A chain of drone flying schools needs a six-rotor drone for outdoor lessons in manual and satellite-guided flight. It owns the fleet, runs it every teaching day and pays for repairs, so a rough landing must end in a cheap part and a short bench job. Each aircraft comes with its hand transmitter. Pupils must be able to tell nose from tail in the air, and nobody should be able to start the rotors by accident while handling the aircraft.

The schools keep their racks, battery packs and small camera carriers; the drone must fit them. The complete set, without the pack, should cost no more than EUR 400 to produce. Processes and suppliers are open.

| Need | Target or limit |
|---|---|
| Yearly volume | 3,000 sets |
| Distance between opposite rotor axes (racks) | 550 mm |
| Payload | 0.2 kg |
| Flight time with payload, a fifth of the charge left | 0.13 h |
| Full thrust over loaded weight | at least 1.8 |
| Mass with pack, without payload | at most 2.0 kg |
| Height, standing | at most 450 mm |
| Landing with payload, undamaged | 0.5 m/s |
| Battery pack, given | 11.1 V, 3.3 Ah, 104 x 36 x 37 mm, 260 g, XT60 plug |
| Carriers, given | hook onto two parallel 8 mm bars, 52 mm between centres |
| Free height from the bars' lowest supports to the ground | at least 110 mm |
| Changing a broken rotor arm or landing leg | hand tools, no soldering |

**Design reasoning**

**What the aircraft has to lift and survive**

With payload the aircraft may weigh 2.2 kg. I budget 1.73 kg empty: frame 439 g, landing gear 212, motors 320, propellers 70, speed controllers 210, pack 260, electronics and mast 130, wiring and main fuse 52, and 37 kept for a rain cover and the controllers' varnish. Loaded, that is 1.93 kg or 18.9 N, so each rotor hovers at 3.2 N.

The landing sets the structure. If the gear yields 13 N/mm, a touchdown at 0.5 m/s gives 18.9 + √(18.9² + 13,000 × 1.93 × 0.5²) = 100 N, or 25 N a leg. For the arms I take 8.5 N at each motor.

**Propellers that fit a 550 mm circle**

Neighbouring axes stand 275 mm apart. A 229 mm (9 in) propeller leaves 46 mm between tips. A 254 mm one would still clear by 21 mm, but at the same speed and proportions it needs (10/9)⁵ = 1.7 times the torque.

The motor is a 920 rpm/V outrunner, which gives 0.0104 N·m/A: 0.10 N·m lasting at 10 A and 0.15 N·m at a 15 A peak. At 8,000 rpm that is 84 W at the shaft. Ideal power for 6.5 N through this disc is 6.5 × 8.0 m/s = 52 W, so 6.5 N is reasonable to expect. The larger propeller would want 0.17 N·m, beyond even the peak.

The propeller sits directly on the motor, without a reducer. Two 4 x 9 x 4 mm ball bearings carry the shaft, and a circlip under the lower one takes the thrust. The 8.5 N is small beside a static rating of about 220 N each. Each propeller holds a pressed-in threaded cap, left-handed on clockwise rotors and right-handed on the others, so air drag tightens it.

**Two plates and six identical arms**

Arms of carbon tube would be light, but each needs clamps at both ends and a separate motor mount. At 18,000 arms a year, one mould in PA6-GF30 makes arm, motor seat and root in one piece, in three colours. The two red arms mark the nose.

The arm is an open lattice 10 mm deep, with 2.6 mm side rails and 1.6 mm ribs. Just outside the root gussets the moment is 8.5 × 144 = 1,220 N·mm. The side rails alone have a section modulus of 87 mm³, so they see 14 MPa, far below the material's strength of about 100 when moist.

Bolted to a single plate, an arm would pry at screw rows 20 mm apart: 8.5 × 172 / 20 = 73 N. I clamp the root between two plates 35 mm apart instead. That cuts the force to 42 N, turns it into push and pull along the plates, and makes a bay for the electronics. Four M2.5 screws enter each arm from above and two from below, all into brass inserts that stand repeated repairs.

Both plates are 1.6 mm FR4. The bottom one is also the power distribution board, which saves a separate board and its harness.

**Standing high enough for a camera**

Fins under the motors, 47 mm long, could serve as feet, but they would leave only 25 mm under the bottom plate and weigh 6 × 4.8 cm³ × 1.36 g/cm³ = 39 g. The arms therefore have none. On the bench, with the gear off, the aircraft rests on three foam blocks, 200 mm high, under every second motor; they come with the set. Four ABS legs hold the bottom plate 156 mm up, on two aluminium skids 232 mm apart.

The payload bars are glass-fibre tubes in rubber grommets. Aluminium would detune the receiver aerial tied to one of them.

Each leg puts 25 × 75 = 1,900 N·mm into the bottom plate. On a strip about 30 mm wide that is 1,900 / (30 × 1.6² / 6) = 150 MPa, against about 345 for the laminate; the nut holes and slots in that strip, left out here, raise it. A 2 m/s fall would give some 340 N and break it.

**Keeping the compass away from 60 A**

In the bay, the compass would lie centimetres from the main leads. I put it with the satellite receiver on a carbon mast, about 195 mm above the top plate. At 170 mm from a lead pair 8 mm apart, 60 A gives 2×10⁻⁷ × 60 × 0.008 / 0.17² = 3.3 µT, against the earth's 50. A dowel at the mast's foot, a flat at its head and a jig for bonding the rod between them keep the compass pointed at the nose.

The autopilot stands on four soft foam pads, 8 mm across and high. At 0.1 MPa they give 2.5 N/mm, so its 30 g bounces at 46 Hz, below the rotors' 88 to 133 Hz.

**Pack, leads and switches**

Under the plates the pack would fill the payload's room and take the blow if a leg broke. It lies on top, on a grip pad under two straps.

The plug's plus lead ends at a 100 A fuse on the bottom plate, and a second lead runs on to the power module. Without the fuse a short, which draws some 12.6 V / 20 mΩ = 630 A, could start a fire. The motors' joint peak of 6 × 15 = 90 A doesn't blow it.

The 40 A controllers are tied under the arms, mostly in the propellers' air. Their sleeves are open at both ends, so the soldered boards are brushed with acrylic varnish against rain before the thermal pads go on. Phase wires have bullet plugs, and supply leads pass between the arm's root posts to the bottom plate. The main leads are tied down at the nose notch to limit their slack near the rotors. At the autopilot, the four latching leads end in four, five, six and eight ways, so none fits another's socket there; the six-way plugs at the radio and the satellite receiver are alike, as are the three-pin servo plugs, and need care. Outputs stay dead until a safety button at the tail is held.

From then on, only disarming or pulling the battery plug would protect a hand near the rotors. The autopilot therefore arms no sooner than 10 s after the button, which leaves time to step back, and arming sets the rotors idling at once, so that none stands armed and still. It locks the outputs again when it disarms on the ground, or when the aircraft is moved before arming. While armed it never locks them, so they stay live in flight.

**How each family is made**

Arms, legs, hangers, propellers and cases are moulded, which asks for draft and even walls. The plates are routed from board panels. The mast's metal parts, one of each per aircraft, are laser-cut or turned and need no moulds. Motors, radios, power module and transmitter are bought; the pack is given.

**Building and mending it**

Nuts are pressed into the bottom plate and the main fuse is soldered on, then the arms go on complete with motors and controllers, and their leads are soldered. Hangers, legs, bars and skids follow, then the bay's electronics, top plate, mast, radio and pack. Propellers go on last.

To change an arm, cut its ties, pull three bullet plugs, move the motor across, undo six screws and slide the arm out. To change a leg, pull the foam sleeve and cap off that end of the skid, loosen the skid's two clamps, draw the tube out of the leg and undo its two screws from below; on one leg an aerial's ties are cut first.

**Check against the brief**

- Volume, 3,000: met for the arms, as 18,000 at about a minute each take their one mould 300 h a year; the hours of assembly have to be worked out.
- Rotor axes: met, 550 mm.
- Payload 0.2 kg and thrust ratio: 6 × 6.5 / 18.9 = 2.1 expected, against 1.8; to be tested.
- Flight time: ideal hover power is 106 W. At 48% overall efficiency that is 222 W, and 0.8 × 36.6 Wh / 222 W = 0.13 h. There is no reserve, so the rain cover still to come must keep to its share of the budget; to be tested.
- Mass: met by the budget, 1.73 kg against 2.0.
- Height: met, 400 mm of the 450 allowed.
- Landing at 0.5 m/s: missed as drawn, as the main fuse's joints would crack until it moves off the plate. The plate itself sees about 150 MPa, or up to 150 × 39 / 25 = 234 on one skid, before the holes and slots; their share and the gear's assumed 13 N/mm have to be worked out; to be tested.
- Pack: met in size and plug, drawn at 104 x 36 x 37 mm with its XT60; straps and plug suit it. The schools must confirm that theirs give 60 A (18C).
- Bars: met, 8 mm and 52 mm between centres, for a carrier centred between the hangers; an aerial takes up one bar's tail end.
- Free height: met, 128 mm under the hangers, where 110 is asked.
- Arm and leg change: met, without soldering. The arm under the mast shares its screws with the mast, which must come off too.
- Nose seen in the air: to be tested.
- Accidental start: met while the aircraft is handled, by the safety button and by the autopilot, which locks the outputs again when the aircraft is moved before arming or disarms on the ground. Whoever stays beside a standing aircraft for more than 10 s after the button still depends on nobody arming it. That stays open until the schools say whether a rule to stand clear is enough.
- Cost: not costed; the set without its pack has to be, against the EUR 400, before release. The single arm mould, the plate that doubles as power board and the bought motors serve it.

These are the weak spots. A 2 m/s fall breaks the bottom plate, and a new one means soldering all the power leads again, so the wish for a cheap part and a short job is missed there. The legs must therefore break first, between the (18.9 + √(18.9² + 6,500 × 1.93 × 0.5²)) / 2 = 39 N each of a landing on one skid, with half the gear's stiffness, and the plate's 25 × 345 / 150 = 58 N, less what its holes and slots cost; that loss and where to weaken the legs have to be worked out, and drop tests must show it. A new controller or main fuse means lifting the top plate and soldering. Full throttle on a fresh pack slightly exceeds the plug's 60 A, so the autopilot holds the lasting current to that. A short in flight blows the main fuse and drops the aircraft, and the leads between pack and fuse have only their insulation to guard them; the schools have yet to be asked about both. The fuse is stiff and sits 16 mm from a leg's screw, where a landing strains the plate by up to 234 / 22,000 = 1.1%. Soldered ceramic parts bear about 0.1%, so its joints would crack and could cut all power in flight. The fuse must move off the plate into the lead, close to the plug, which also leaves less lead unguarded; the drop tests must show that it holds there. The bay is open to rain, which could short it or stop the autopilot in flight, so daily outdoor use is missed in wet weather. It needs a cover that leaves the safety button in reach; how this closes round the arms, leads and windows and still lets the heat out has to be worked out, and its cooling tested.

Apart from the foam blocks and the varnish, the model below lacks these three, and its release waits for them all:

- legs weaker than the plate
- main fuse in the plug's lead, off the plate
- rain cover, which with the varnish must keep to the 37 g left for them, as the flight time has no reserve

design.py (build123d, millimetres) builds the pieces and their assembly, and ends with product, the parts list, where each made piece names the folder of its shop programs. Its other words: bodies: what moves as one, the first standing still; joins: how the copies of a body hold; joints: a tree, each at 0 in the pose drawn; cables: drawn only; order: each copy with the way it comes from, and how far; show: about six seconds of the product at work; beside: lies by the product; in_place: wound, tied or threaded where it sits; carries: the load of its use; yearly: how many are made in a year; spec: the ratings, loads, sizes and flows of such a product; drives: what moves each axis; tools: tool points with their payload; balances: it walks, flies, swims or balances. Part 1 of 3:

FILE: design.py
"""Six-rotor drone on a 550 mm lattice-arm frame, with tall skids, satellite mast and its transmitter. The nose (red arms) points to +y."""
import math
from functools import cache

from build123d import *


# ---- Airframe
ROTOR_RADIUS = 275
ARMS = 6
ARM_STEP = 360 / ARMS
BOTTOM_Z = 156  # underside of the bottom plate above the ground
PLATE_T = 1.6
BAY_H = 35  # between the plates
BAY_Z = BOTTOM_Z + PLATE_T
ROOT_Z = BAY_Z + BAY_H
DECK_Z = ROOT_Z + PLATE_T
DRAFT = 1
ON_FLOOR = (Align.CENTER, Align.CENTER, Align.MIN)
HANGING = (Align.CENTER, Align.CENTER, Align.MAX)
LEAD_IN = 0.4  # chamfer at the mouths of bores
INNER_R = 0.6  # inside corners of moulded cases


def rounded(corners, radius):
    """A polygon with round corners."""
    area = sum(a[0] * b[1] - a[1] * b[0] for a, b in zip(corners, [*corners[1:], corners[0]]))
    with BuildSketch() as shape:
        Polygon(*(corners if area > 0 else corners[::-1]), align=None)
        if radius:
            fillet(shape.vertices(), radius)
    return shape.sketch


def oblong(x0, x1, y0, y1, radius=0):
    return rounded([(x0, y0), (x1, y0), (x1, y1), (x0, y1)], radius)


def inset(corners, gaps):
    """A convex polygon, anticlockwise, with each side moved in by its gap."""
    sides = []
    for a, b, gap in zip(corners, [*corners[1:], corners[0]], gaps):
        way = (Vector(b) - Vector(a)).normalized()
        sides.append((Vector(a) + Vector(-way.Y, way.X) * gap, way))
    meets = [p + u * ((q - p).cross(v).Z / u.cross(v).Z) for (p, u), (q, v) in zip([sides[-1], *sides], sides)]
    return [(m.X, m.Y) for m in meets]


def raised(outline, foot, height, draft=DRAFT):
    """An outline carried up from the height foot, narrowing by its draft."""
    solid = Solid.extrude(outline.face(), (0, 0, height))
    walls = [f for f in solid.faces() if abs(f.normal_at().Z) < 0.5]
    return solid.draft(walls, Plane.XY, draft).translate((0, 0, foot))


def sunk(outline, top, depth, draft=DRAFT):
    """An outline carried down from the height top, narrowing by its draft."""
    return raised(outline, -top, depth, draft).mirror(Plane.XY)


def both_ways(outline, depth, draft):
    """An upright outline carried to both sides of y = 0, narrowing away from there."""
    half = raised(outline, 0, depth / 2, draft)
    return (half + half.mirror(Plane.XY)).rotate(Axis.X, 90)


def ring(outer, inner, foot, height):
    with BuildPart() as part:
        with BuildSketch(Plane.XY.offset(foot)):
            Circle(outer / 2)
            Circle(inner / 2, mode=Mode.SUBTRACT)
        extrude(amount=height)
    return part.part


def turned(profile):
    """A round fitting from its half section (radius, height)."""
    with BuildPart() as part:
        with BuildSketch(Plane.XZ):
            Polygon((0, profile[0][1]), *profile, (0, profile[-1][1]), align=None)
        revolve(axis=Axis.Z)
    return part.part


def drilled(d, depth, lead_in=LEAD_IN):
    """A drilled hole with its chamfered mouth and 118 degree point, from z = 0 upward."""
    with BuildPart() as hole:
        with BuildSketch(Plane.XZ):
            Polygon((0, 0), (d / 2 + lead_in, 0), (d / 2, lead_in), (d / 2, depth), (0, depth + d / 2 / math.tan(math.radians(59))), align=None)
        revolve(axis=Axis.Z)
    return hole.part


def cored(d, depth, lead_in=0, draft=0.6):
    """A core pin's hole from z = 0 upward, d across at its far end."""
    mouth = d / 2 + (depth - lead_in) * math.tan(math.radians(draft))
    return turned([(mouth + lead_in, 0), *[(mouth, lead_in)] * bool(lead_in), (d / 2, depth)])


def make_pad(length, width, thick, corner=1):
    with BuildPart() as pad:
        with BuildSketch():
            RectangleRounded(length, width, corner)
        extrude(amount=thick)
    return pad.part


def spot(place, *point):
    return (place * Pos(*point)).position


def way(place, *direction):
    return spot(place, *direction) - place.position


# ---- Centre plates
PLATE_CORE_R = 74
LOBE_R = 110
LOBE_TIP_W, LOBE_ROOT_W = 31, 38
NOTCH_FILLET = 20
FRAME_HOLE_D = 2.7
INNER_SCREWS = [(83, 8), (83, -8)]
OUTER_SCREWS = [(103, 10.5), (103, -10.5)]
WINDOW_BASE_R, WINDOW_APEX_R, WINDOW_HALF = 60, 40, 30  # three-cornered windows of the top plate, before rounding
OUTER_SLOT, INNER_SLOT = (53, 8, 36), (37.5, 5, 36)  # curved slots of the bottom plate: radius, width, degrees
NUT_HOLE_D, NUT_D, NUT_H, NUT_SHANK_L = 4.2, 6.3, 1.5, 0.9  # M3 press-in nuts for the landing gear
ESC_PAD = (85, 4.6)  # solder pads on each lobe
BATTERY_PADS = {"plus": (0, -33), "minus": (0, -52)}
LOBE_HOLE_R, LOBE_HOLE_D = 94, 5
MAIN_D, MAIN_PITCH = 4.2, 7.2  # the 12 AWG main leads, and their pitch at the plug
MAIN_TIE_AT, MAIN_TIE_SLIT = (-10, 65), (1.6, 4)  # a tie through two slits holds them on the bottom plate
MAIN_FUSE_AT, MAIN_FUSE_YAW, MAIN_FUSE_SIZE = (-25, 39.5), 36, (11, 7.5, 5)  # on its own two pads, in the plug's plus lead
MAIN_FUSE_OFF = 1.5  # the lead meets it beside its middle, so that it stays clear of the minus lead


def lobed_outline():
    with BuildSketch() as plate:
        Circle(PLATE_CORE_R)
        with PolarLocations(0, ARMS):
            Polygon((60, -LOBE_ROOT_W / 2), (LOBE_R, -LOBE_TIP_W / 2), (LOBE_R, LOBE_TIP_W / 2), (60, LOBE_ROOT_W / 2), align=None)
        fillet([v for v in plate.vertices() if math.hypot(v.X, v.Y) < PLATE_CORE_R + 1], NOTCH_FILLET)
        fillet([v for v in plate.vertices() if math.hypot(v.X, v.Y) > LOBE_R], 1.5)
    return plate.sketch


def make_top_plate():
    with BuildSketch() as window:
        Polygon((WINDOW_BASE_R, -WINDOW_HALF), (WINDOW_BASE_R, WINDOW_HALF), (WINDOW_APEX_R, 0), align=None)
        fillet(window.vertices().sort_by(Axis.X)[0], 16)
        fillet([v for v in window.vertices() if abs(v.Y) > WINDOW_HALF - 1], 3)
    with BuildPart() as plate:
        with BuildSketch():
            add(lobed_outline())
            with PolarLocations(0, ARMS, ARM_STEP / 2):
                add(window.sketch, mode=Mode.SUBTRACT)
            with PolarLocations(0, ARMS), Locations(*INNER_SCREWS, *OUTER_SCREWS):
                Circle(FRAME_HOLE_D / 2, mode=Mode.SUBTRACT)
            with PolarLocations(LOBE_HOLE_R, ARMS):
                Circle(LOBE_HOLE_D / 2, mode=Mode.SUBTRACT)
            with Locations(Rot(0, 0, BATTERY_YAW)), GridLocations(BATTERY_W + STRAP_T + 0.8, STRAP_PITCH, 2, 2):
                SlotOverall(STRAP_W + 3, STRAP_T + 1, rotation=90, mode=Mode.SUBTRACT)  # strap slits
        extrude(amount=PLATE_T)
    return plate.part


def make_bottom_plate():
    with BuildPart() as plate:
        with BuildSketch():
            add(lobed_outline())
            for radius, width, span in (OUTER_SLOT, INNER_SLOT):
                for middle in (-30, 30, 90, 150, 210):  # the tail keeps its copper for the battery pads
                    SlotArc(Edge.make_circle(radius, start_angle=middle - span / 2, end_angle=middle + span / 2), width, mode=Mode.SUBTRACT)
            with PolarLocations(0, ARMS), Locations(*OUTER_SCREWS):
                Circle(FRAME_HOLE_D / 2, mode=Mode.SUBTRACT)
            with Locations(*GEAR_SCREWS):
                Circle(NUT_HOLE_D / 2, mode=Mode.SUBTRACT)
            with Locations(MAIN_TIE_AT), GridLocations(2 * MAIN_D + MAIN_TIE_SLIT[0], 0, 2, 1):
                SlotOverall(MAIN_TIE_SLIT[1], MAIN_TIE_SLIT[0], rotation=90, mode=Mode.SUBTRACT)
        extrude(amount=PLATE_T)
    return plate.part


# ---- Arm: x runs out from the drone's centre, z = 0 is the face under the top plate
ARM_START = 78
ARM_DRAFT = 0.7
TONGUE_HALF, TONGUE_T, TONGUE_CORNER = 12.5, 4.5, 5
WAIST_X, WAIST_HALF = 163, 12.55
SEAT_R = 21
SLOPE_FROM, SLOPE_TO, ARM_DROP = 112, 254, 9
ARM_SLOPE = math.degrees(math.atan2(ARM_DROP, SLOPE_TO - SLOPE_FROM))
BEAM_H = 10
RAIL_T, RIB_T = 2.6, 1.6
EDGE_R = 0.9
POST_FROM, POST_TO, POST_GAP = 99, 107.5, 13.6
POST_BLEND_R = 9  # from the posts into the tongue
GUSSET_END = 131
ROOT_WINDOW = (87, 104, 12.4)  # from, to, width
LATTICE_FROM, LATTICE_TO = 119, 252
NODES = [128 + 22 * k for k in range(6)]
SEAT_Z, SEAT_T, SEAT_RIM = -10.5, 4.5, 2.5
SEAT_HOLE_D, MOTOR_HOLE_D = 8, 3.2
MOTOR_HOLES = [(r * math.cos(math.radians(a)), r * math.sin(math.radians(a))) for r, a in ((9.5, 45), (8, 135), (9.5, 225), (8, 315))]  # M3 in the 16 x 19 cross of 22 mm motors
INSERT_HOLE_D, INSERT_L = 3.5, 4  # the stock hole (d + 1) for a heat-set M2.5 insert: it is 0.4 under the knurls, which melt 0.2 into the wall all round
POST_CORE_D, POST_CORE_L = 2.6, 16


def arm_top(x):
    """Height of the arm's top face at x."""
    return -ARM_DROP * min(max((x - SLOPE_FROM) / (SLOPE_TO - SLOPE_FROM), 0), 1)


@cache
def arm_side():
    """The waisted edge of the arm, from the root to the motor seat."""
    radius = ((ROTOR_RADIUS - WAIST_X) ** 2 + WAIST_HALF ** 2 - SEAT_R ** 2) / (2 * (SEAT_R - WAIST_HALF))
    centre, seat = Vector(WAIST_X, WAIST_HALF + radius), Vector(ROTOR_RADIUS, 0)
    root = (POST_FROM - 1, centre.Y - math.sqrt(radius ** 2 - (WAIST_X - POST_FROM + 1) ** 2))
    return Edge.make_three_point_arc(root, (WAIST_X, WAIST_HALF), seat + (centre - seat).normalized() * SEAT_R)


def arm_half(x):
    """Half the arm's width at x."""
    centre = arm_side().arc_center
    return centre.Y - math.sqrt(arm_side().radius ** 2 - (x - centre.X) ** 2)


def arm_plan():
    side = arm_side()
    with BuildSketch() as plan:
        with BuildLine():
            Polyline((ARM_START, 0), (ARM_START, TONGUE_HALF), (POST_FROM - 5, TONGUE_HALF + 0.5), side @ 0)
            add(side)
            RadiusArc(side @ 1, (ROTOR_RADIUS + SEAT_R, 0), SEAT_R)
            mirror(about=Plane.XZ)
        make_face()
        fillet([v for v in plan.vertices() if v.X < ARM_START + 1 and abs(v.Y) > 1], TONGUE_CORNER)
        fillet([v for v in plan.vertices() if POST_FROM - 6 < v.X < POST_FROM], 2)
    return plan.sketch


@cache
def arm_blank():
    """The arm with all that opens downward: posts, gussets and wire arch."""
    under = lambda x: (x, arm_top(x) - BEAM_H)
    seat_under, lean = SEAT_Z - SEAT_T, BAY_H * math.tan(math.radians(DRAFT))
    with BuildPart() as arch:  # the wires' way between the posts, and the room between the gussets
        gusset = arm_half(GUSSET_END) - RAIL_T + 0.6
        web = TONGUE_HALF - 1.5  # the blends under the tongue are ribs, flush with the arm's sides
        side = [(ROOT_WINDOW[0], web), (POST_FROM - 0.3, web), (POST_FROM - 0.3, POST_GAP / 2), (POST_TO - 0.4, POST_GAP / 2), (POST_TO - 0.4, gusset + 1), (GUSSET_END + 5, gusset)]
        add(raised(rounded([*side, *[(x, -y) for x, y in side[::-1]]], 0), -BAY_H - 1, BAY_H))
        with BuildSketch(Plane.XZ):
            Polygon((ARM_START, -BAY_H - 2), (GUSSET_END + 8, -BAY_H - 2), under(GUSSET_END + 8), under(SLOPE_FROM), (ROOT_WINDOW[1] - 1, -BEAM_H), (ROOT_WINDOW[1] - 1.2, -TONGUE_T), (ARM_START, -TONGUE_T), align=None)
        extrude(amount=SEAT_R, both=True, mode=Mode.INTERSECT)
    with BuildPart() as arm:
        add(sunk(arm_plan(), 1, BAY_H + 2, ARM_DRAFT))
        with BuildSketch(Plane.XZ) as flank:
            with BuildLine():
                Polyline(under(GUSSET_END), under(SLOPE_TO - 6), (SLOPE_TO + 1, seat_under), (300, seat_under), (300, -ARM_DROP), (SLOPE_TO, -ARM_DROP), (SLOPE_FROM, 0), (70, 0), (70, -TONGUE_T),
                         (POST_FROM - lean, -TONGUE_T), (POST_FROM, -BAY_H), (POST_TO, -BAY_H), (POST_TO + 1.5, -BAY_H + 8))
                TangentArc(under(GUSSET_END), (POST_TO + 1.5, -BAY_H + 8), tangent=Vector(-1, 0).rotate(Axis.Z, -ARM_SLOPE + 0.5))
            make_face()
            fillet(flank.vertices().sort_by_distance((POST_FROM, -TONGUE_T))[0], POST_BLEND_R)
        extrude(amount=SEAT_R + 2, both=True, mode=Mode.INTERSECT)
        fillet([e for e in arm.edges() if all(abs(v.Z - arm_top(v.X)) < 1e-4 for v in e.vertices()) and not (e.geom_type == GeomType.LINE and e.center().X > POST_TO)], EDGE_R)
        add(arch.part, mode=Mode.SUBTRACT)
        add(raised(oblong(POST_TO, LATTICE_FROM - RIB_T, -11, 11, 1), -BEAM_H - 1, BEAM_H - 1.8), mode=Mode.SUBTRACT)  # cored under the root deck
        with Locations(*[(x, y, -BAY_H) for x, y in OUTER_SCREWS]):
            Cylinder(INSERT_HOLE_D / 2, INSERT_L + 1, align=ON_FLOOR, mode=Mode.SUBTRACT)
            add(cored(POST_CORE_D, POST_CORE_L), mode=Mode.SUBTRACT)
    return arm.part


def lattice_openings():
    """Openings between the two rails, the spine and the diagonal ribs that cross at each node."""
    half, rib, step = [], RIB_T / 2, (NODES[1] - NODES[0]) / 2
    rail = lambda x: (x, arm_half(x) - RAIL_T)
    marks = [LATTICE_FROM, *(x + step for x in NODES[:-1]), LATTICE_TO]
    for x, before, after in zip(NODES, marks, marks[1:]):
        half.append(inset([(x, 0), rail(after), rail(before)], (rib, 0, rib)))
    for a, b in zip(NODES, NODES[1:]):
        half.append(inset([(a, 0), (b, 0), rail(a + step)], (rib, rib, rib)))
    half.append(inset([(LATTICE_FROM, 0), (NODES[0], 0), rail(LATTICE_FROM)], (rib, rib, 0)))
    half.append(inset([(NODES[-1], 0), (LATTICE_TO, 0), rail(LATTICE_TO)], (rib, 0, rib)))
    return [rounded([(x, side * y) for x, y in corners], 0.8) for corners in half for side in (1, -1)]


@cache
def make_arm():
    with BuildSketch() as tray:  # the motor stands inside a low rim
        with BuildLine():
            rim = ROTOR_RADIUS - 2
            Polyline((rim, SEAT_R - SEAT_RIM - 0.1), (SLOPE_TO + 1, arm_half(SLOPE_TO) - SEAT_RIM), (SLOPE_TO + 1, SEAT_RIM - arm_half(SLOPE_TO)), (rim, 0.1 + SEAT_RIM - SEAT_R))
            ThreePointArc((rim, 0.1 + SEAT_RIM - SEAT_R), (ROTOR_RADIUS + SEAT_R - SEAT_RIM, 0), (rim, SEAT_R - SEAT_RIM - 0.1))
        make_face()
        fillet(tray.vertices().group_by(Axis.X)[0], 2)
    with BuildPart() as arm:
        add(arm_blank())
        add([sunk(o, arm_top(o.bounding_box().min.X) + 0.1, BEAM_H + 2, ARM_DRAFT) for o in lattice_openings()], mode=Mode.SUBTRACT)
        start, end, width = ROOT_WINDOW
        add(sunk(oblong(start, end, -width / 2, width / 2, 2.5), 0.1, BEAM_H + 1), mode=Mode.SUBTRACT)
        extrude(Pos(0, 0, SEAT_Z) * tray.sketch, 3, dir=(0, 0, 1), mode=Mode.SUBTRACT)
        with Locations(*INNER_SCREWS):
            Cylinder(INSERT_HOLE_D / 2, TONGUE_T, align=HANGING, mode=Mode.SUBTRACT)
        with Locations(*OUTER_SCREWS):
            Cylinder(INSERT_HOLE_D / 2, INSERT_L + 1, align=HANGING, mode=Mode.SUBTRACT)
            add(cored(POST_CORE_D, POST_CORE_L).mirror(Plane.XY), mode=Mode.SUBTRACT)
        with Locations((ROTOR_RADIUS, 0, SEAT_Z)):
            Cylinder(SEAT_HOLE_D / 2, SEAT_T + 0.5, align=HANGING, mode=Mode.SUBTRACT)
            with Locations(*MOTOR_HOLES):
                Cylinder(MOTOR_HOLE_D / 2, SEAT_T, align=HANGING, mode=Mode.SUBTRACT)
        for side in (1, -1):  # cooling vents under the motor
            vent = rounded([(ROTOR_RADIUS, side * 6), (ROTOR_RADIUS + 8.5, side * 15.5), (ROTOR_RADIUS - 8.5, side * 15.5)], 2)
            add(sunk(vent, SEAT_Z + 0.5, SEAT_T + 1), mode=Mode.SUBTRACT)
    return arm.part


# ---- Propeller, 9 x 4.5 in: z = 0 is the middle of the hub
PROP_R, PROP_PITCH = 114.5, 114.3
HUB_D, HUB_H, HUB_BORE = 15.5, 9, 8.92
ROOT_ANGLE = 23  # the helix would be steeper near the hub
CAMBER = 0.03
BLADE_EDGE = 0.3  # land of the trailing edge
BLADE_WALL, EDGE_TAPER = 0.85, 0.9  # the blade keeps the least wall that the mould fills until so far from that edge
BLADE_NOSE = [(0.015, 0.4), (0.06, 0.7), (0.16, 0.92), (0.3, 1)]  # the aerofoil's round nose: share of the chord, and of the thickness
BLADE_TAIL = [(0.5, 0.93), (0.75, 0.66)]  # share of the chord, and of the thickness over the least wall
BLADE = [(3, 5, 5, 3.6), (9, 6.4, 6.6, 3.5), (17, 9, 12, 3.1), (24, 11.6, 17, 2.8), (30, 12.8, 18.4, 2.6), (38, 12.2, 17.4, 2.4), (50, 10.9, 15.3, 2.2),
         (64, 9.6, 13.2, 1.9), (78, 8.3, 11.1, 1.7), (92, 7, 9, 1.5), (103, 6, 7.3, 1.3), (110, 5.2, 6.2, 1.2), (PROP_R, 3.6, 4.8, 1.1)]  # radius, leading and trailing width, thickness
CAP_D, CAP_H, CAP_DOME_R = 14, 7, 6
CAP_SHANK_D, CAP_SHANK_L, CAP_LEAD_IN = 9, 8.5, 0.5
PROP_THREAD, CAP_TAP_DRILL = 6, 5  # M6 x 1, as on the motor's stud
CAP_THREAD_L, CAP_DRILL_L = 10.5, 12


def camber_line(station, share):
    """The blade's mean line at a share of the chord from the leading edge; beyond the edges it runs on straight."""
    r, lead, trail, _ = station
    angle = min(math.atan2(PROP_PITCH, 2 * math.pi * r), math.radians(ROOT_ANGLE) * min(1, 0.4 + r / 28))
    y = lead - share * (lead + trail)
    bow = 4 * share * (1 - share) if 0 <= share <= 1 else -4 * min(abs(share), abs(share - 1))
    return y, y * math.tan(angle) + CAMBER * (lead + trail) * bow - 2.1 * min(1, r / 30) * (1 - r / PROP_R)


def blade_section(station, hand):
    """One curve from the trailing edge, under the blade and round its nose, back to the trailing edge."""
    r, lead, trail, thick = station
    half = [*[(share, thick * swell) for share, swell in BLADE_NOSE], *[(share, BLADE_WALL + (thick - BLADE_WALL) * swell) for share, swell in BLADE_TAIL],
            (1 - EDGE_TAPER / (lead + trail), BLADE_WALL), (1, BLADE_EDGE)]
    run = [*[(-1, *place) for place in half[::-1]], (0, 0, 0), *[(1, *place) for place in half]]
    points = [Vector(r, hand * y, z + side * wall / 2) for side, share, wall in run for y, z in [camber_line(station, share)]]
    skin = Edge.make_spline(points, parameters=[side * math.sqrt(share) for side, share, _ in run])
    return Face(Wire([skin, Edge.make_line(points[-1], points[0])]))


def hub_bore():
    return turned([(HUB_BORE / 2, -HUB_H / 2), (HUB_BORE / 2, HUB_H / 2 - LEAD_IN), (HUB_BORE / 2 + LEAD_IN, HUB_H / 2)])


@cache
def make_propeller(hand):
    """hand: 1 turns anticlockwise seen from above, -1 clockwise."""
    with BuildPart() as blade:
        loft([blade_section(station, hand) for station in BLADE])
    with BuildPart() as propeller:
        with BuildSketch(Plane.XZ):
            with BuildLine():
                Polyline((HUB_D / 2 - 0.25, HUB_H / 2), (0, HUB_H / 2), (0, -HUB_H / 2), (HUB_D / 2 - 0.25, -HUB_H / 2))
                Polyline((HUB_D / 2 - 0.25, -HUB_H / 2), (HUB_D / 2, 0), (HUB_D / 2 - 0.25, HUB_H / 2))
            make_face()
        revolve(axis=Axis.Z)
        with Locations(Rot(0, 0, 0), Rot(0, 0, 180)):
            add(blade.part)
        add(hub_bore(), mode=Mode.SUBTRACT)
    return propeller.part


def make_propeller_cw():
    return make_propeller(-1)


def make_propeller_ccw():
    return make_propeller(1)


@cache
def make_hub_cap():
    """Domed nut with a knurled shank that is pressed into the hub; z = 0 bears on the hub."""
    with BuildPart() as cap:
        with BuildSketch(Plane.XZ):
            with BuildLine():
                Polyline((CAP_D / 2 - CAP_DOME_R, CAP_H), (0, CAP_H), (0, -CAP_SHANK_L), (CAP_SHANK_D / 2 - CAP_LEAD_IN, -CAP_SHANK_L), (CAP_SHANK_D / 2, CAP_LEAD_IN - CAP_SHANK_L), (CAP_SHANK_D / 2, 0),
                         (CAP_D / 2, 0), (CAP_D / 2, CAP_H - CAP_DOME_R))
                RadiusArc((CAP_D / 2, CAP_H - CAP_DOME_R), (CAP_D / 2 - CAP_DOME_R, CAP_H), -CAP_DOME_R)
            make_face()
        revolve(axis=Axis.Z)
        with Locations((0, 0, -CAP_SHANK_L)):
            Cylinder(PROP_THREAD / 2, CAP_THREAD_L, align=ON_FLOOR, mode=Mode.SUBTRACT)
            add(drilled(CAP_TAP_DRILL, CAP_DRILL_L), mode=Mode.SUBTRACT)
    return cap.part


# ---- Motor 2212, 920 rpm/V, bought whole: z = 0 on the arm, leads toward -x
MOTOR_D, MOTOR_H = 28, 25
MOTOR_BASE_H, MOTOR_TUBE_D, MOTOR_TUBE_H = 4, 10.6, 19
STATOR_D, STATOR_H, STATOR_Z, TEETH = 22, 12, 6.5, 12
RING_Z, RING_H, RING_T = 4.6, 15.4, 1
MAGNETS, MAGNET_T = 14, 1.5
SHAFT_D, STUD_L = 4, 9
BEARING_D, BEARING_W, BEARING_SPLIT = 9, 4, 5.6  # 684ZZ
BEARING_Z = (1.5, MOTOR_TUBE_H - BEARING_W)
CLIP_D, CLIP_GROOVE, CLIP_T = 7, 3.2, 0.6  # DIN 6799
LEAD_Z, LEAD_PITCH, PHASE_D = 2.7, 2, 1.8


def make_motor_base():
    with BuildPart() as base:
        Cylinder(MOTOR_D / 2, MOTOR_BASE_H, align=ON_FLOOR)
        chamfer(base.edges().sort_by(Axis.Z)[0], 1)
        Cylinder(MOTOR_TUBE_D / 2, MOTOR_TUBE_H, align=ON_FLOOR)
        Cylinder(BEARING_D / 2 - 0.6, MOTOR_TUBE_H, align=ON_FLOOR, mode=Mode.SUBTRACT)
        Cylinder(BEARING_D / 2, BEARING_Z[0] + BEARING_W, align=ON_FLOOR, mode=Mode.SUBTRACT)
        with Locations((0, 0, BEARING_Z[1])):
            Cylinder(BEARING_D / 2, BEARING_W, align=ON_FLOOR, mode=Mode.SUBTRACT)
        with BuildSketch():
            with Locations(*MOTOR_HOLES):
                Circle(1.5)
            with Locations((0, 9.5), (0, -9.5), (9.5, 0)):
                Circle(2.6)  # cooling air
        extrude(amount=MOTOR_BASE_H, mode=Mode.SUBTRACT)
        with Locations((-MOTOR_D / 2, 0, LEAD_Z - 1.1)):
            Box(10, 3 * LEAD_PITCH + 0.6, 3, align=ON_FLOOR, mode=Mode.SUBTRACT)  # the leads' notch
    return base.part


def make_motor_stator():
    with BuildPart() as stator:
        with BuildSketch(Plane.XY.offset(STATOR_Z)):
            Circle(STATOR_D / 2)
            Circle(STATOR_D / 2 - 0.7, mode=Mode.SUBTRACT)
            with PolarLocations(STATOR_D / 2, TEETH, 180 / TEETH):
                Rectangle(3, 1.3, mode=Mode.SUBTRACT)
            Circle(MOTOR_TUBE_D / 2 + 1.1)
            with PolarLocations(8.3, TEETH):
                Rectangle(4.4, 1.6)
            Circle(MOTOR_TUBE_D / 2, mode=Mode.SUBTRACT)
        extrude(amount=STATOR_H)
    return stator.part


def make_motor_winding():
    with BuildPart() as coil:
        with BuildSketch(Plane.YZ.offset(6.6)), Locations((0, STATOR_Z + STATOR_H / 2)):
            RectangleRounded(3.3, STATOR_H + 3.6, 1.4)
            Rectangle(1.6, STATOR_H, mode=Mode.SUBTRACT)
        extrude(amount=3.5)
    with BuildPart() as winding:
        with PolarLocations(0, TEETH):
            add(coil.part)
        add(ring(14.5, 12, STATOR_Z - 1.5, 1.2))  # the wire's runs from coil to coil
    return winding.part


def make_motor_ring():
    return ring(MOTOR_D, MOTOR_D - 2 * RING_T, RING_Z, RING_H)


def make_motor_magnets():
    bore = MOTOR_D - 2 * RING_T
    with BuildPart() as magnets:
        add(ring(bore, bore - 2 * MAGNET_T, STATOR_Z - 0.8, STATOR_H + 0.8))
        with Locations((0, 0, STATOR_Z)), PolarLocations(bore / 2, MAGNETS):
            Box(4 * MAGNET_T, 1.2, STATOR_H, align=ON_FLOOR, mode=Mode.SUBTRACT)
    return magnets.part


@cache
def make_motor_bell():
    rim, top = MOTOR_D / 2, RING_Z + RING_H
    with BuildPart() as bell:
        with BuildSketch(Plane.XZ):
            Polygon((0, MOTOR_H), (SHAFT_D / 2, MOTOR_H), (SHAFT_D / 2, MOTOR_TUBE_H), (BEARING_SPLIT / 2, MOTOR_TUBE_H), (4.5, top + 1), (4.5, top + 2.6), (rim - 3, top + 1.6), (rim - 2.2, top - 1), (rim - RING_T, top - 1),
                    (rim - RING_T, top), (rim, top), (rim, top + 2), (rim - 1.2, top + 3), (6, MOTOR_H - 0.8), (6, MOTOR_H), (PROP_THREAD / 2, MOTOR_H), (PROP_THREAD / 2, MOTOR_H + STUD_L - 0.6),
                    (PROP_THREAD / 2 - 0.6, MOTOR_H + STUD_L), (0, MOTOR_H + STUD_L), align=None)
        revolve(axis=Axis.Z)
        with PolarLocations(0, 6):
            add(extrude(rounded([(6.8, -2.2), (11.4, -4.4), (11.4, 4.4), (6.8, 2.2)], 1.2).moved(Location((0, 0, top))), 6, mode=Mode.PRIVATE), mode=Mode.SUBTRACT)
    return bell.part


def make_motor_shaft():
    with BuildPart() as shaft:
        with Locations((0, 0, 0.2)):
            Cylinder(SHAFT_D / 2, MOTOR_H - 0.2, align=ON_FLOOR)
        add(ring(SHAFT_D + 1, CLIP_GROOVE, BEARING_Z[0] - CLIP_T - 0.05, CLIP_T + 0.05), mode=Mode.SUBTRACT)
    return shaft.part


def make_motor_clip():
    with BuildPart() as clip:
        with BuildSketch(Plane.XY.offset(BEARING_Z[0] - CLIP_T - 0.05)):
            Circle(CLIP_D / 2)
            Circle(CLIP_GROOVE / 2, mode=Mode.SUBTRACT)
            Polygon((0, 0), (4, -3.6), (4, 3.6), align=None, mode=Mode.SUBTRACT)
        extrude(amount=CLIP_T)
    return clip.part


def make_bearing_outer():
    return ring(BEARING_D, BEARING_SPLIT + 0.1, 0, BEARING_W)


def make_bearing_inner():
    return ring(BEARING_SPLIT, SHAFT_D, 0, BEARING_W)


# ---- Speed controller, 40 A: z = 0 is the board's bare underside, x runs out along the arm
ESC_X = 174
ESC_L, ESC_W, ESC_T = 54, 25, 1.6
ESC_ROOM, SLEEVE_T = 4.7, 0.4
SLEEVE_FROM, SLEEVE_TO, SLEEVE_NECK, SLEEVE_GRIP = -40, 31, 22.6, 0.1
SPREADER_L, SPREADER_W, SPREADER_T, SPREADER_CORNER, SPREADER_X = 42, 21, 1.2, 2, 4
THERMAL_PAD_T = 0.5
SADDLE_L, SADDLE_W, SADDLE_X = 32, 20, 0  # firm foam over the chips, inside the sleeve: it takes the ties' pull from the board to the arm
CAN_D, CAN_L, CAN_LEGS = 8, 11.5, 3.5  # input capacitor
SUPPLY_PAD, SUPPLY_D = (-23.5, 9), 3  # 16 AWG
SIGNAL_PAD, SIGNAL_PITCH, SIGNAL_D = (-19, 5.2), 2.2, 1.2  # the return pad lies nearer the middle
BULLET_D, BULLET_FROM, BULLET_L, BULLET_PITCH = 4.8, 22, 19, 8
ESC_FLOOR, ESC_ROOF = -THERMAL_PAD_T - SPREADER_T, ESC_T + ESC_ROOM
BULLET_Z = ESC_ROOF - BULLET_D / 2


def make_esc_board():
    with BuildPart() as board:
        with BuildSketch():
            RectangleRounded(ESC_L, ESC_W, 1)
        extrude(amount=ESC_T)
    return board.part


def make_heat_spreader():
    with BuildPart() as spreader:
        with BuildSketch():
            RectangleRounded(SPREADER_L, SPREADER_W, SPREADER_CORNER)
        extrude(amount=SPREADER_T)
    return spreader.part


def make_esc_sleeve():
    """Shrunk tight on the board's edges, and narrower beyond both its ends."""
    high, wide = ESC_ROOF - ESC_FLOOR, ESC_W - 2 * SLEEVE_GRIP
    with BuildPart() as sleeve:
        for wall, mode in ((SLEEVE_T, Mode.ADD), (0, Mode.SUBTRACT)):
            for x, width in ((SLEEVE_FROM, SLEEVE_NECK), (-ESC_L / 2, wide), (ESC_L / 2, wide), (SLEEVE_TO, SLEEVE_NECK)):
                with BuildSketch(Plane.YZ.offset(x)), Locations((0, ESC_FLOOR + high / 2)):
                    RectangleRounded(width + 2 * wall, high + 2 * wall, 1.7 + wall)
            loft(ruled=True, mode=mode)
    return sleeve.part


def make_esc_capacitor():
    with BuildPart() as can:
        with BuildSketch(Plane.YZ.offset(-ESC_L / 2 - 0.5)), Locations((0, ESC_FLOOR + CAN_D / 2)):
            Circle(CAN_D / 2)
        extrude(amount=-CAN_L)
        fillet(can.edges().filter_by(GeomType.CIRCLE), 0.5)
        with Locations((-ESC_L / 2 + 1.5, CAN_LEGS / 2, ESC_T), (-ESC_L / 2 + 1.5, -CAN_LEGS / 2, ESC_T)):
            Box(5, 1, 0.7, align=ON_FLOOR)
    return can.part


def make_bullet_plug():
    """A mated 3.5 mm pair in its sleeves; the socket's cup lies on the board."""
    r = BULLET_D / 2
    with BuildPart() as bullet:
        with BuildSketch():
            Polygon((0, 0), (BULLET_L, 0), (BULLET_L, r - 1), (BULLET_L - 2, r - 0.2), (12.4, r - 0.2), (12.4, r - 0.6), (12, r - 0.6), (12, r), (0, r), align=None)
        revolve(axis=Axis.X)
        with Locations((0, 0, ESC_T - BULLET_Z)):
            Box(2 * (ESC_L / 2 - BULLET_FROM) + 1, BULLET_D, 1, align=HANGING, mode=Mode.SUBTRACT)
    return bullet.part


# ---- Cable ties, 3.6 mm: the loop lies across x, its top inside on z = 0
TIE_W, TIE_T, TIE_HEAD = 3.6, 1.2, (6.2, 6.4, 4.6)
SMALL_TIE_W, SMALL_TIE_T, SMALL_TIE_HEAD = 2.5, 1, (3.6, 5, 4.7)


def make_tie(half, depth, lower_r, upper_r=EDGE_R, lower_half=None):
    lower_half = lower_half or half
    corners = [(half, 0), (-half, 0), *([(-half, -BEAM_H)] * (lower_half != half)), (-lower_half, -depth), (lower_half, -depth), *([(half, -BEAM_H)] * (lower_half != half))]
    with BuildSketch() as bundle:
        Polygon(*corners, align=None)
        fillet(bundle.vertices().group_by(Axis.Y)[0], lower_r)
        fillet(bundle.vertices().group_by(Axis.Y)[-1], upper_r)
    with BuildPart() as tie:
        with BuildSketch(Plane.YZ):
            add(bundle.sketch)
            offset(amount=TIE_T)
            add(bundle.sketch, mode=Mode.SUBTRACT)
        extrude(amount=TIE_W / 2, both=True)
        with Locations((0, -half - TIE_HEAD[2] / 2 - 0.3, -TIE_HEAD[1] / 2 + 1.5)):
            Box(TIE_HEAD[0], TIE_HEAD[2], TIE_HEAD[1])
    return tie.part


def make_band_tie(width, depth, radius):
    """A small tie round a bundle that lies along z, width in x and depth in y; its head is at +y."""
    with BuildPart() as tie:
        with BuildSketch():
            RectangleRounded(width + 2 * SMALL_TIE_T, depth + 2 * SMALL_TIE_T, radius + SMALL_TIE_T)
            RectangleRounded(width, depth, radius, mode=Mode.SUBTRACT)
        extrude(amount=SMALL_TIE_W / 2, both=True)
        with Locations((0, depth / 2 + SMALL_TIE_HEAD[0] / 2 + 0.3, 0)):
            Box(*SMALL_TIE_HEAD, rotation=(0, 0, 90))
    return tie.part


# ---- Landing gear: heights as on the ground, y across the leg
TUBE_D, TUBE_WALL, TUBE_L = 8, 1, 326
TUBE_CHAMFER = 0.5
SKID_X, SKID_Z = 116, 9.5
RAIL_X, RAIL_Z = 26, 137
LEG_Y, LEG_DEPTH, STRAND_T = 52, 10, 3.6
LEG_SCREWS, HANGER_SCREW = {"Inner": (35, 20), "Outer": (46, 25)}, (14, 12)  # x and length of the M3 screws, which go in from below
SCREW_BEYOND = PLATE_T + NUT_H + 0.4  # of their length, through plate and nut
LEG_OUTER = [(54, BOTTOM_Z + 0.5), (84, 133), (106, 96), (SKID_X + 5.5, SKID_Z + 4)]
LEG_INNER = [(25, 145), (62, 126), (90, 90), (SKID_X - 5.5, SKID_Z + 4)]
LEG_STRUTS = [(70, 135, 50), (93, 104, 28), (108, 66, 14)]  # x, z, degrees
EYE_D, EYE_L, EYE_BORE, SLIT_W = 14, 14, 8.05, 1.5
CLAMP_Z, CLAMP_FROM, CLAMP_TO = 19, SKID_X - 10, SKID_X + 6
BOSS_D, CLEAR_D = 7.4, 3.2  # for M3
CLAMP_BOSS_D, PILOT_D = 5.8, 2.2  # for a 2.9 mm tapping screw
HANGER_Y, HANGER_T = 42, 3
HANGER_RING_D, HANGER_BAR_H, HANGER_FLANGE = 18, 7, (8, 2.4)
GROMMET_HOLE, GROMMET_BORE, GROMMET_D, GROMMET_LIP = 12, 7.5, 16, 2  # for a 3 mm panel; the rail squeezes its wall by a ninth
GEAR_SCREWS = [(sx * x, sy * y) for sy in (-1, 1) for sx in (-1, 1) for x, y in (*[(x, LEG_Y) for x, _ in LEG_SCREWS.values()], (HANGER_SCREW[0], HANGER_Y))]
FOAM_L, FOAM_Y, FOAM_BORE = 48, 128, 7.2
FOAM_GROOVES, GROOVE_W, GROOVE_DEPTH = (-8, 8), 3.6, 1.3
TUBE_CAP_D, TUBE_CAP_L, TUBE_CAP_END, TUBE_CAP_BORE = 10.4, 12, 2, 7.6


def on_strand(z):
    """The middle of the leg's outer strand, at about that height."""
    a, b, c, d = LEG_OUTER
    edge = Edge.make_tangent_arc(c, Edge.make_three_point_arc(a, b, c) % 1, d)
    share = (c[1] - z) / (c[1] - d[1])
    middle = edge @ share + (edge % share).rotate(Axis.Z, -90) * STRAND_T / 2
    return Vector(middle.X, 0, middle.Y)


@cache
def leg_outline():
    with BuildSketch() as outline:
        with BuildLine():
            for a, b, c, d in (LEG_OUTER, LEG_INNER):
                upper = ThreePointArc(a, b, c)
                TangentArc(c, d, tangent=upper % 1)
            Polyline(LEG_OUTER[0], (LEG_INNER[0][0], LEG_OUTER[0][1]), LEG_INNER[0])
            Line(LEG_OUTER[-1], LEG_INNER[-1])
        make_face()
    return outline.sketch


def seat_hole(x, screw_l):
    """Through its boss, for a screw that goes up into a nut on the bottom plate."""
    return Location((x, 0, BOTTOM_Z), (180, 0, 0)) * cored(CLEAR_D, screw_l - SCREW_BEYOND + 1, draft=0.5)


def under_boss(x, screw_l):
    return Pos(x, 0, BOTTOM_Z + SCREW_BEYOND - screw_l) * Rot(180, 0, 0)


def clamp_hole():
    """Clear of the screw as far as the slit, and its pilot beyond."""
    hole = cored(CLEAR_D, CLAMP_TO - SKID_X) + cored(PILOT_D, CLAMP_TO - CLAMP_FROM - 1.5)
    return Location((CLAMP_TO, 0, CLAMP_Z), (0, -90, 0)) * hole


@cache
def make_leg():
    with BuildSketch() as windows:
        add(leg_outline())
        offset(amount=-STRAND_T, kind=Kind.INTERSECTION)
        for x, z, angle in LEG_STRUTS:
            with Locations((x, z)):
                Rectangle(40, STRAND_T - 0.6, rotation=angle, mode=Mode.SUBTRACT)
        with Locations((SKID_X, 0)):
            Rectangle(40, 2 * (CLAMP_Z + 7), mode=Mode.SUBTRACT)
        fillet([v for v in windows.vertices() if min(math.dist((v.X, v.Y), side[2]) for side in (LEG_OUTER, LEG_INNER)) > STRAND_T + 0.1], 1)
    with BuildPart() as leg:
        add(both_ways(leg_outline().face(), LEG_DEPTH, DRAFT))
        add([both_ways(w, LEG_DEPTH + 1, -DRAFT) for w in windows.faces()], mode=Mode.SUBTRACT)
        with BuildSketch(Plane.XY.offset(SKID_Z)):
            Polygon((SKID_X, -EYE_L / 2), (SKID_X + EYE_D / 2 - 0.2, -EYE_L / 2), (SKID_X + EYE_D / 2, 0), (SKID_X + EYE_D / 2 - 0.2, EYE_L / 2), (SKID_X, EYE_L / 2), align=None)
        revolve(axis=Axis((SKID_X, 0, SKID_Z), (0, 1, 0)))
        for x, screw_l in LEG_SCREWS.values():
            with Locations((x, 0, BOTTOM_Z)):
                Cylinder(BOSS_D / 2, screw_l - SCREW_BEYOND, align=HANGING)
            add(seat_hole(x, screw_l), mode=Mode.SUBTRACT)
        split(bisect_by=Plane.XY.offset(BOTTOM_Z), keep=Keep.BOTTOM)
        with BuildSketch(Plane.YZ.offset(CLAMP_FROM)), Locations((0, CLAMP_Z)):
            Circle(CLAMP_BOSS_D / 2)
        extrude(amount=SKID_X - CLAMP_FROM - 2)
        with BuildSketch(Plane.YZ.offset(CLAMP_TO)), Locations((0, CLAMP_Z)):
            Circle(CLAMP_BOSS_D / 2)
        extrude(amount=-3)
        with Locations(*[Location((SKID_X, side * EYE_L / 2, SKID_Z), (side * 90, 0, 0)) for side in (1, -1)]):
            add(cored(EYE_BORE, EYE_L / 2, LEAD_IN), mode=Mode.SUBTRACT)
        slit = rounded([(SKID_X - SLIT_W / 2, SKID_Z), (SKID_X + SLIT_W / 2, SKID_Z), (SKID_X + SLIT_W / 2 - 0.3, CLAMP_Z + 9), (SKID_X - SLIT_W / 2 - 0.3, CLAMP_Z + 9)], 0)
        add(both_ways(slit.face(), EYE_L + 1, -DRAFT), mode=Mode.SUBTRACT)
        add(clamp_hole(), mode=Mode.SUBTRACT)
    return leg.part


@cache
def make_hanger():
    """Cross bar with the two rings that carry the payload rails."""
    reach, (x, screw_l) = RAIL_X + 3.5, HANGER_SCREW
    with BuildPart() as hanger:
        with BuildSketch(Plane.XZ):
            with Locations((0, BOTTOM_Z - HANGER_BAR_H / 2)):
                Rectangle(2 * reach, HANGER_BAR_H)
            for side in (-1, 1):
                with Locations((side * (reach - 4.5), (BOTTOM_Z + RAIL_Z) / 2)):
                    Rectangle(9, BOTTOM_Z - RAIL_Z)
                with Locations((side * RAIL_X, RAIL_Z)):
                    Circle(HANGER_RING_D / 2)
                    Circle(GROMMET_HOLE / 2, mode=Mode.SUBTRACT)
        extrude(amount=HANGER_T / 2, both=True)
        with BuildSketch(Plane.XY.offset(BOTTOM_Z)):
            SlotOverall(2 * reach + 2, HANGER_FLANGE[0])
        extrude(amount=-HANGER_FLANGE[1])
        with Locations((x, 0, BOTTOM_Z), (-x, 0, BOTTOM_Z)):
            Cylinder(BOSS_D / 2, screw_l - SCREW_BEYOND, align=HANGING)
        add([seat_hole(side * x, screw_l) for side in (-1, 1)], mode=Mode.SUBTRACT)
    return hanger.part


def make_tube():
    with BuildPart() as tube:
        Cylinder(TUBE_D / 2, TUBE_L)
        chamfer(tube.edges().filter_by(GeomType.CIRCLE), TUBE_CHAMFER)
        Hole(TUBE_D / 2 - TUBE_WALL)
    return tube.part


def make_grommet():
    with BuildPart() as grommet:
        with Locations((0, 0, (HANGER_T + GROMMET_LIP) / 2), (0, 0, -(HANGER_T + GROMMET_LIP) / 2)):
            Cylinder(GROMMET_D / 2, GROMMET_LIP)
        fillet(grommet.edges().filter_by(GeomType.CIRCLE), 0.8)
        Cylinder(GROMMET_HOLE / 2, HANGER_T)
        Cylinder(GROMMET_BORE / 2, 10, mode=Mode.SUBTRACT)
    return grommet.part


@cache
def make_skid_sleeve():
    r, end = SKID_Z, FOAM_L / 2
    grooves = [p for z in FOAM_GROOVES for p in ((r, z - GROOVE_W / 2), (r - GROOVE_DEPTH, z - 0.6), (r - GROOVE_DEPTH, z + 0.6), (r, z + GROOVE_W / 2))]
    with BuildPart() as sleeve:
        with BuildSketch(Plane.XZ):
            Polygon((FOAM_BORE / 2, -end), (r - 2.2, -end), (r, 3 - end), *grooves, (r, end - 3), (r - 2.2, end), (FOAM_BORE / 2, end), align=None)
        revolve(axis=Axis.Z)
    return sleeve.part


def tube_cap_bore():
    r, rim = TUBE_CAP_BORE / 2, TUBE_CAP_END - TUBE_CAP_L
    return turned([(r + LEAD_IN, rim), (r, rim + 2 * LEAD_IN), (r, 0)])


@cache
def make_tube_cap():
    """z = 0 meets the tube's end; the skirt reaches down."""
    with BuildPart() as cap:
        with Locations((0, 0, TUBE_CAP_END - TUBE_CAP_L)):
            Cone(TUBE_CAP_D / 2, TUBE_CAP_D / 2 - 0.2, TUBE_CAP_L, align=ON_FLOOR)
        fillet(cap.edges().sort_by(Axis.Z)[-1], 1.8)
        add(tube_cap_bore(), mode=Mode.SUBTRACT)
    return cap.part


# ---- Satellite mast, on the right red arm's lobe
MAST_R, MAST_ARM = 75, 1
MAST_FOOT_T, MAST_FOOT_R, MAST_FOOT_END = 3, 8.5, 107.5
MAST_WINDOW_R, MAST_WINDOW_D = 95, 11
MAST_SCREW_HOLE, MAST_SINK_D = 3.4, 6.8  # ISO 10642 M3
SOCKET_H, SOCKET_FOOT_D, SOCKET_TOP_D = 38, 15, 9
SOCKET_CONE = (7, 29)
SOCKET_BORE_L, SOCKET_THREAD, SOCKET_TAP_DRILL, SOCKET_THREAD_L, SOCKET_DRILL_L = 20, 3, 2.5, 7, 9  # M3
# The compass faces the nose: a dowel clocks the socket on the foot, the rod is bonded into socket and seat in a jig, and a flat on the seat clocks the tray
DOWEL_D, DOWEL_L, DOWEL_R, DOWEL_HOLE = 2, 6, 5.5, (2.1, 4)  # ISO 2338, pressed in the foot; the socket's hole and its depth
ROD_D, ROD_BORE, ROD_L = 4, 4.1, 166  # the bores leave room for epoxy
MAST_SEAT_D, MAST_SEAT_T, MAST_NECK_D, MAST_NECK_L, MAST_SEAT_BORE_L = 15, 2, 7.5, 9, 8
MAST_SEAT_FLAT, SEAT_PLAY, COLLAR_T, COLLAR_H = 5.5, 0.1, 1.2, 2.6  # the flat faces the tail, in a collar under the tray
TAPE_T, MAST_PAD_W = 1, 10
GPS_W, GPS_CORNER, GPS_FLOOR_W = 32, 5, 28
GPS_LID_H, CASE_WALL, SEAM = 10, 1.5, 0.3  # the rims overlap but don't seat, so that the screws clamp the board between the posts
LAP_H, LAP_T, LAP_PLAY = 2.5, 1.1, 0.1  # how far one half's rim runs inside the other's
GPS_BOARD_Z, GPS_BOARD_T, GPS_BOARD_W = 4, 1, 26
GPS_TRAY_H, GPS_BEVEL_H = GPS_BOARD_Z + GPS_BOARD_T - SEAM, 3.7
GPS_SCREWS, GPS_SOCKET_AT, GPS_CABLE_D = [(12.5, 0), (-12.5, 0)], (0, -9.6), 3
GPS_ARROW, GPS_ARROW_DEPTH = [(0, 11), (-7, -7), (0, -3), (7, -7)], 0.3
GPS_RIBS, GPS_RIB_PITCH, GPS_RIB_W, GPS_RIB_DEPTH = 6, 1.2, 4.6, 0.2  # on the lid's tail corner
POST_D, POST_PILOT, POST_CLEAR = 4.8, 1.7, 2.4  # for 2.2 mm screws
SOCKET_Z = DECK_Z + MAST_FOOT_T
ROD_Z = SOCKET_Z + SOCKET_H - SOCKET_BORE_L
MAST_SEAT_Z = ROD_Z + ROD_L - MAST_SEAT_BORE_L
GPS_Z = MAST_SEAT_Z + MAST_NECK_L + MAST_SEAT_T + TAPE_T


@cache
def mast_foot_outline():
    wide = OUTER_SCREWS[0][1] + 4.5
    with BuildSketch() as outline:
        with BuildLine():
            Polyline((MAST_R - 3, -MAST_FOOT_R), (MAST_R + 8, -wide + 3), (MAST_FOOT_END, -wide), (MAST_FOOT_END, wide), (MAST_R + 8, wide - 3), (MAST_R - 3, MAST_FOOT_R))
            ThreePointArc((MAST_R - 3, MAST_FOOT_R), (MAST_R - MAST_FOOT_R, 0), (MAST_R - 3, -MAST_FOOT_R))
        make_face()
        fillet([v for v in outline.vertices() if v.X > MAST_R], 4)
        with Locations((MAST_WINDOW_R, 0)):
            Circle(MAST_WINDOW_D / 2, mode=Mode.SUBTRACT)
    return outline.sketch


def make_mast_foot():
    with BuildPart() as foot:
        extrude(mast_foot_outline(), MAST_FOOT_T, dir=(0, 0, 1))
        with Locations(*INNER_SCREWS, *OUTER_SCREWS):
            Hole(FRAME_HOLE_D / 2)
        with Locations(Location((MAST_R, 0, 0), (180, 0, 0))):
            CounterSinkHole(MAST_SCREW_HOLE / 2, MAST_SINK_D / 2, counter_sink_angle=90)
        with Locations((MAST_R + DOWEL_R, 0)):
            Hole(DOWEL_D / 2)
    return foot.part


SOCKET_PROFILE = [(SOCKET_FOOT_D / 2, 0), (SOCKET_FOOT_D / 2, SOCKET_CONE[0]), (SOCKET_TOP_D / 2 + 0.5, SOCKET_CONE[1]), (SOCKET_TOP_D / 2, SOCKET_H - 0.5), (SOCKET_TOP_D / 2 - 0.5, SOCKET_H)]


def make_mast_socket():
    with BuildPart() as socket:
        with BuildSketch(Plane.XZ):
            Polygon((0, 0), *SOCKET_PROFILE, (0, SOCKET_H), align=None)
        revolve(axis=Axis.Z)
        Cylinder(SOCKET_THREAD / 2, SOCKET_THREAD_L, align=ON_FLOOR, mode=Mode.SUBTRACT)
        add(drilled(SOCKET_TAP_DRILL, SOCKET_DRILL_L), mode=Mode.SUBTRACT)
        with Locations(Location((0, 0, SOCKET_H), (180, 0, 0))):
            add(drilled(ROD_BORE, SOCKET_BORE_L), mode=Mode.SUBTRACT)
        with Locations((DOWEL_R, 0)):
            add(drilled(*DOWEL_HOLE, lead_in=0.1), mode=Mode.SUBTRACT)
    return socket.part


def make_mast_rod():
    with BuildPart() as rod:
        Cylinder(ROD_D / 2, ROD_L, align=ON_FLOOR)
    return rod.part


MAST_SEAT_PROFILE = [(MAST_NECK_D / 2 - 0.5, 0), (MAST_NECK_D / 2, 0.5), (MAST_NECK_D / 2, MAST_NECK_L - 1), (MAST_NECK_D / 2 + 1, MAST_NECK_L), (MAST_SEAT_D / 2, MAST_NECK_L), (MAST_SEAT_D / 2, MAST_NECK_L + MAST_SEAT_T)]

def make_mast_seat():
    with BuildPart() as seat:
        with BuildSketch(Plane.XZ):
            Polygon((0, 0), *MAST_SEAT_PROFILE, (0, MAST_NECK_L + MAST_SEAT_T), align=None)
        revolve(axis=Axis.Z)
        add(drilled(ROD_BORE, MAST_SEAT_BORE_L), mode=Mode.SUBTRACT)
        split(bisect_by=Plane.ZX.offset(-MAST_SEAT_FLAT))
    return seat.part


def seat_outline(more):
    """The seat's flange with its flat, grown by more."""
    with BuildSketch() as outline:
        Circle(MAST_SEAT_D / 2 + more)
        split(bisect_by=Plane.ZX.offset(-MAST_SEAT_FLAT - more))
        fillet(outline.vertices().group_by(Axis.Y)[0], more + 0.2)
    return outline.sketch


def octagon(width, radius=1):
    """A square with cut corners, which point to the nose, the tail and both sides."""
    a, b = width / 2, width / 2 - GPS_CORNER + (GPS_W - width) * 0.29
    return rounded([(a, -b), (a, b), (b, a), (-b, a), (-a, b), (-a, -b), (-b, -a), (b, -a)], radius).rotate(Axis.Z, 45)


GPS_TAIL = (GPS_W - GPS_CORNER) / math.sqrt(2)
GPS_LIP_W = GPS_W - 2 * (CASE_WALL + LAP_PLAY)


def gps_tray_blank():
    """The tray's outside, up to its shoulder."""
    with BuildPart() as tray:
        with BuildSketch():
            add(octagon(GPS_FLOOR_W, 2.2))
        with BuildSketch(Plane.XY.offset(GPS_BEVEL_H)):
            add(octagon(GPS_W, 2.2))
        loft()
        extrude(tray.faces().sort_by(Axis.Z)[-1], GPS_TRAY_H - GPS_BEVEL_H)
        add(sunk(seat_outline(SEAT_PLAY + COLLAR_T), 0, COLLAR_H))
        add(sunk(seat_outline(SEAT_PLAY / 2), 0, COLLAR_H, -DRAFT), mode=Mode.SUBTRACT)
    return tray.part


def make_gps_tray():
    with BuildPart() as tray:
        add(gps_tray_blank())
        add(raised(octagon(GPS_LIP_W, 1.5), GPS_TRAY_H, SEAM + LAP_H))
        add(raised(octagon(GPS_LIP_W - 2 * LAP_T - 0.2, 1.5), CASE_WALL, GPS_LID_H, -DRAFT), mode=Mode.SUBTRACT)
        with Locations(*[(x, y, 1) for x, y in GPS_SCREWS]):
            Cylinder(POST_D / 2, GPS_BOARD_Z - 1, align=ON_FLOOR)
        with Locations(*GPS_SCREWS):
            Hole(POST_CLEAR / 2)
        with BuildSketch(), Locations(GPS_SOCKET_AT):
            RectangleRounded(GH_SIZE[1] + GH_ROOM, GH_SIZE[0] + GH_ROOM, 0.4)  # the module's socket looks down through the floor, out of the rain
        extrude(amount=CASE_WALL, mode=Mode.SUBTRACT)
    return tray.part


def gps_lid_blank():
    with BuildPart() as lid:
        add(raised(octagon(GPS_W, 2.2), 0, GPS_LID_H))
        fillet(lid.faces().sort_by(Axis.Z)[-1].edges(), 1.2)
        add(sunk(rounded(GPS_ARROW, 0.5), GPS_LID_H, GPS_ARROW_DEPTH, 10), mode=Mode.SUBTRACT)  # points to the nose
        with BuildSketch(Plane.YZ):
            for z in [GPS_RIB_PITCH * (n + 0.7) for n in range(GPS_RIBS)]:
                skin = z * math.tan(math.radians(DRAFT)) - GPS_TAIL
                Polygon((skin + GPS_RIB_DEPTH, z), (skin - GPS_RIB_DEPTH / 4, z + 0.5), (skin - GPS_RIB_DEPTH / 4, z - 0.5), align=None)
        extrude(amount=GPS_RIB_W / 2, both=True, mode=Mode.SUBTRACT)
    return lid.part


def make_gps_lid():
    """z = 0 is the rim, level with the top face of the module's board."""
    with BuildPart() as lid:
        add(gps_lid_blank())
        add(raised(octagon(GPS_W - 2 * CASE_WALL, 1.5), 0, GPS_LID_H - CASE_WALL), mode=Mode.SUBTRACT)
        with Locations(*GPS_SCREWS):
            Cone(POST_D / 2 - 0.2, POST_D / 2, GPS_LID_H - 1, align=ON_FLOOR)
        fillet(lid.edges().filter_by_position(Axis.Z, GPS_LID_H - CASE_WALL - 0.01, GPS_LID_H - CASE_WALL + 0.01), INNER_R)
        with Locations(*GPS_SCREWS):
            add(cored(POST_PILOT, GPS_LID_H - CASE_WALL, LEAD_IN / 2), mode=Mode.SUBTRACT)
    return lid.part


GPS_SOCKET_ON = Location((*GPS_SOCKET_AT, 0)) * Rot(0, 0, 90) * Rot(0, 180, 0)


def make_gps_module():
    """Its compass looks along +y, away from its socket."""
    with BuildPart() as module:
        extrude(octagon(GPS_BOARD_W), GPS_BOARD_T)
        with Locations(*GPS_SCREWS):
            Hole(POST_CLEAR / 2)
        with Locations((0, 0, GPS_BOARD_T)):
            Box(15, 15, 4, align=ON_FLOOR)  # ceramic patch aerial
        with Locations((0, 2, 0)):
            Box(12, 10, 2.2, align=HANGING)  # receiver and compass under their shield
        with Locations(GPS_SOCKET_ON):
            add(make_gh_socket(grip=GH_GRIP))
    return module.part


# ---- Autopilot in the middle of the bay
PILOT_W, PILOT_LEN, PILOT_T = 38, 54, 1.6
PILOT_HOLES = [(sx * 15.5, sy * 23.5) for sx in (-1, 1) for sy in (-1, 1)]
PILOT_CASE = (PILOT_W + 4.4, PILOT_LEN + 4.4, 4)
PILOT_BOARD_Z = 6
PILOT_LID_H, RIDGE_H, RIDGE_W = 3.5, 9.5, 22.6  # the lid lies under the mouths of the GH sockets, so that their latches are free; its ridge covers the servo header and the USB socket
LID_INNER_R = CASE_WALL / 2  # where the lid's walls meet; their outside is rounded by one wall more, so that the wall stays even
PILOT_BASE_H, SKIRT_H = PILOT_BOARD_Z + PILOT_T - SEAM, SEAM + LAP_H
# Four soft polyurethane pads (0.1 MPa) under 30 g: 2.5 N/mm and 46 Hz upright, 25 Hz sideways; the rotors turn at 88 to 133 Hz
DAMPER_D, DAMPER_H = 8, 8
DAMPERS = [(sx * 14, sy * 22) for sx in (-1, 1) for sy in (-1, 1)]
PIN_PITCH, PIN_W, PIN_L, SERVO_PLUG_T, SERVO_PLUG_H = 2.54, 0.64, 6, 2.5, 14
HEADER_Y, HEADER_FACE = -21, -27.5  # right-angle servo header, 2.54 mm: the middle row of its holes, and the face that its plugs meet
OUTPUT_ARMS = (2, 3, 4, 5, 0, 1)
CHANNELS = [(k - ARMS / 2) * PIN_PITCH for k in range(ARMS + 1)]  # six outputs, then the receiver
GH_SOCKETS = {"power": (-15, 8.5), "telemetry": (-15, -7), "satellite": (15, 8.5), "safety": (15, -7)}  # JST GH; the latches look outward
GH_WAYS = {"power": 6, "telemetry": 4, "satellite": 8, "safety": 5}  # no two alike, so that each lead latches only in its own socket
GH_PITCH, GH_UNIT_WAYS = 1.25, 6  # the satellite receiver and the radio have six ways at their own ends of the leads
GH_SIZE, GH_PLUG, GH_FLOOR, GH_PLUG_H = (4.25, 10.75, 4.05), (2.8, 8.8), 1.2, 7.3  # with six ways
GH_ROOM, GH_GRIP = 0.6, 0.05
USB_NOTCH_W, USB_NOTCH_DEPTH, USB_NOTCH_H = 12.8, 2.8, 5.8  # for the 10.6 x 8.5 grip of a micro-USB B plug
HEADER_NOTCH_W = 19.8
LAMP_AT = (0, 14)
PILOT_Z = BAY_Z + DAMPER_H
PILOT_TOP = PILOT_Z + PILOT_BOARD_Z + PILOT_T


def case_outline(less=0):
    width, length, corner = PILOT_CASE
    return oblong(less - width / 2, width / 2 - less, less - length / 2, length / 2 - less, corner - less)


def make_pilot_board():
    with BuildPart() as board:
        with BuildSketch():
            RectangleRounded(PILOT_W, PILOT_LEN, 2)
            with Locations(*PILOT_HOLES):
                Circle(POST_CLEAR / 2, mode=Mode.SUBTRACT)
        extrude(amount=PILOT_T)
    return board.part


def pilot_base_blank():
    with BuildPart() as base:
        add(sunk(case_outline(), PILOT_BASE_H, PILOT_BASE_H))
        fillet(base.faces().sort_by(Axis.Z)[0].edges(), 1)
    return base.part
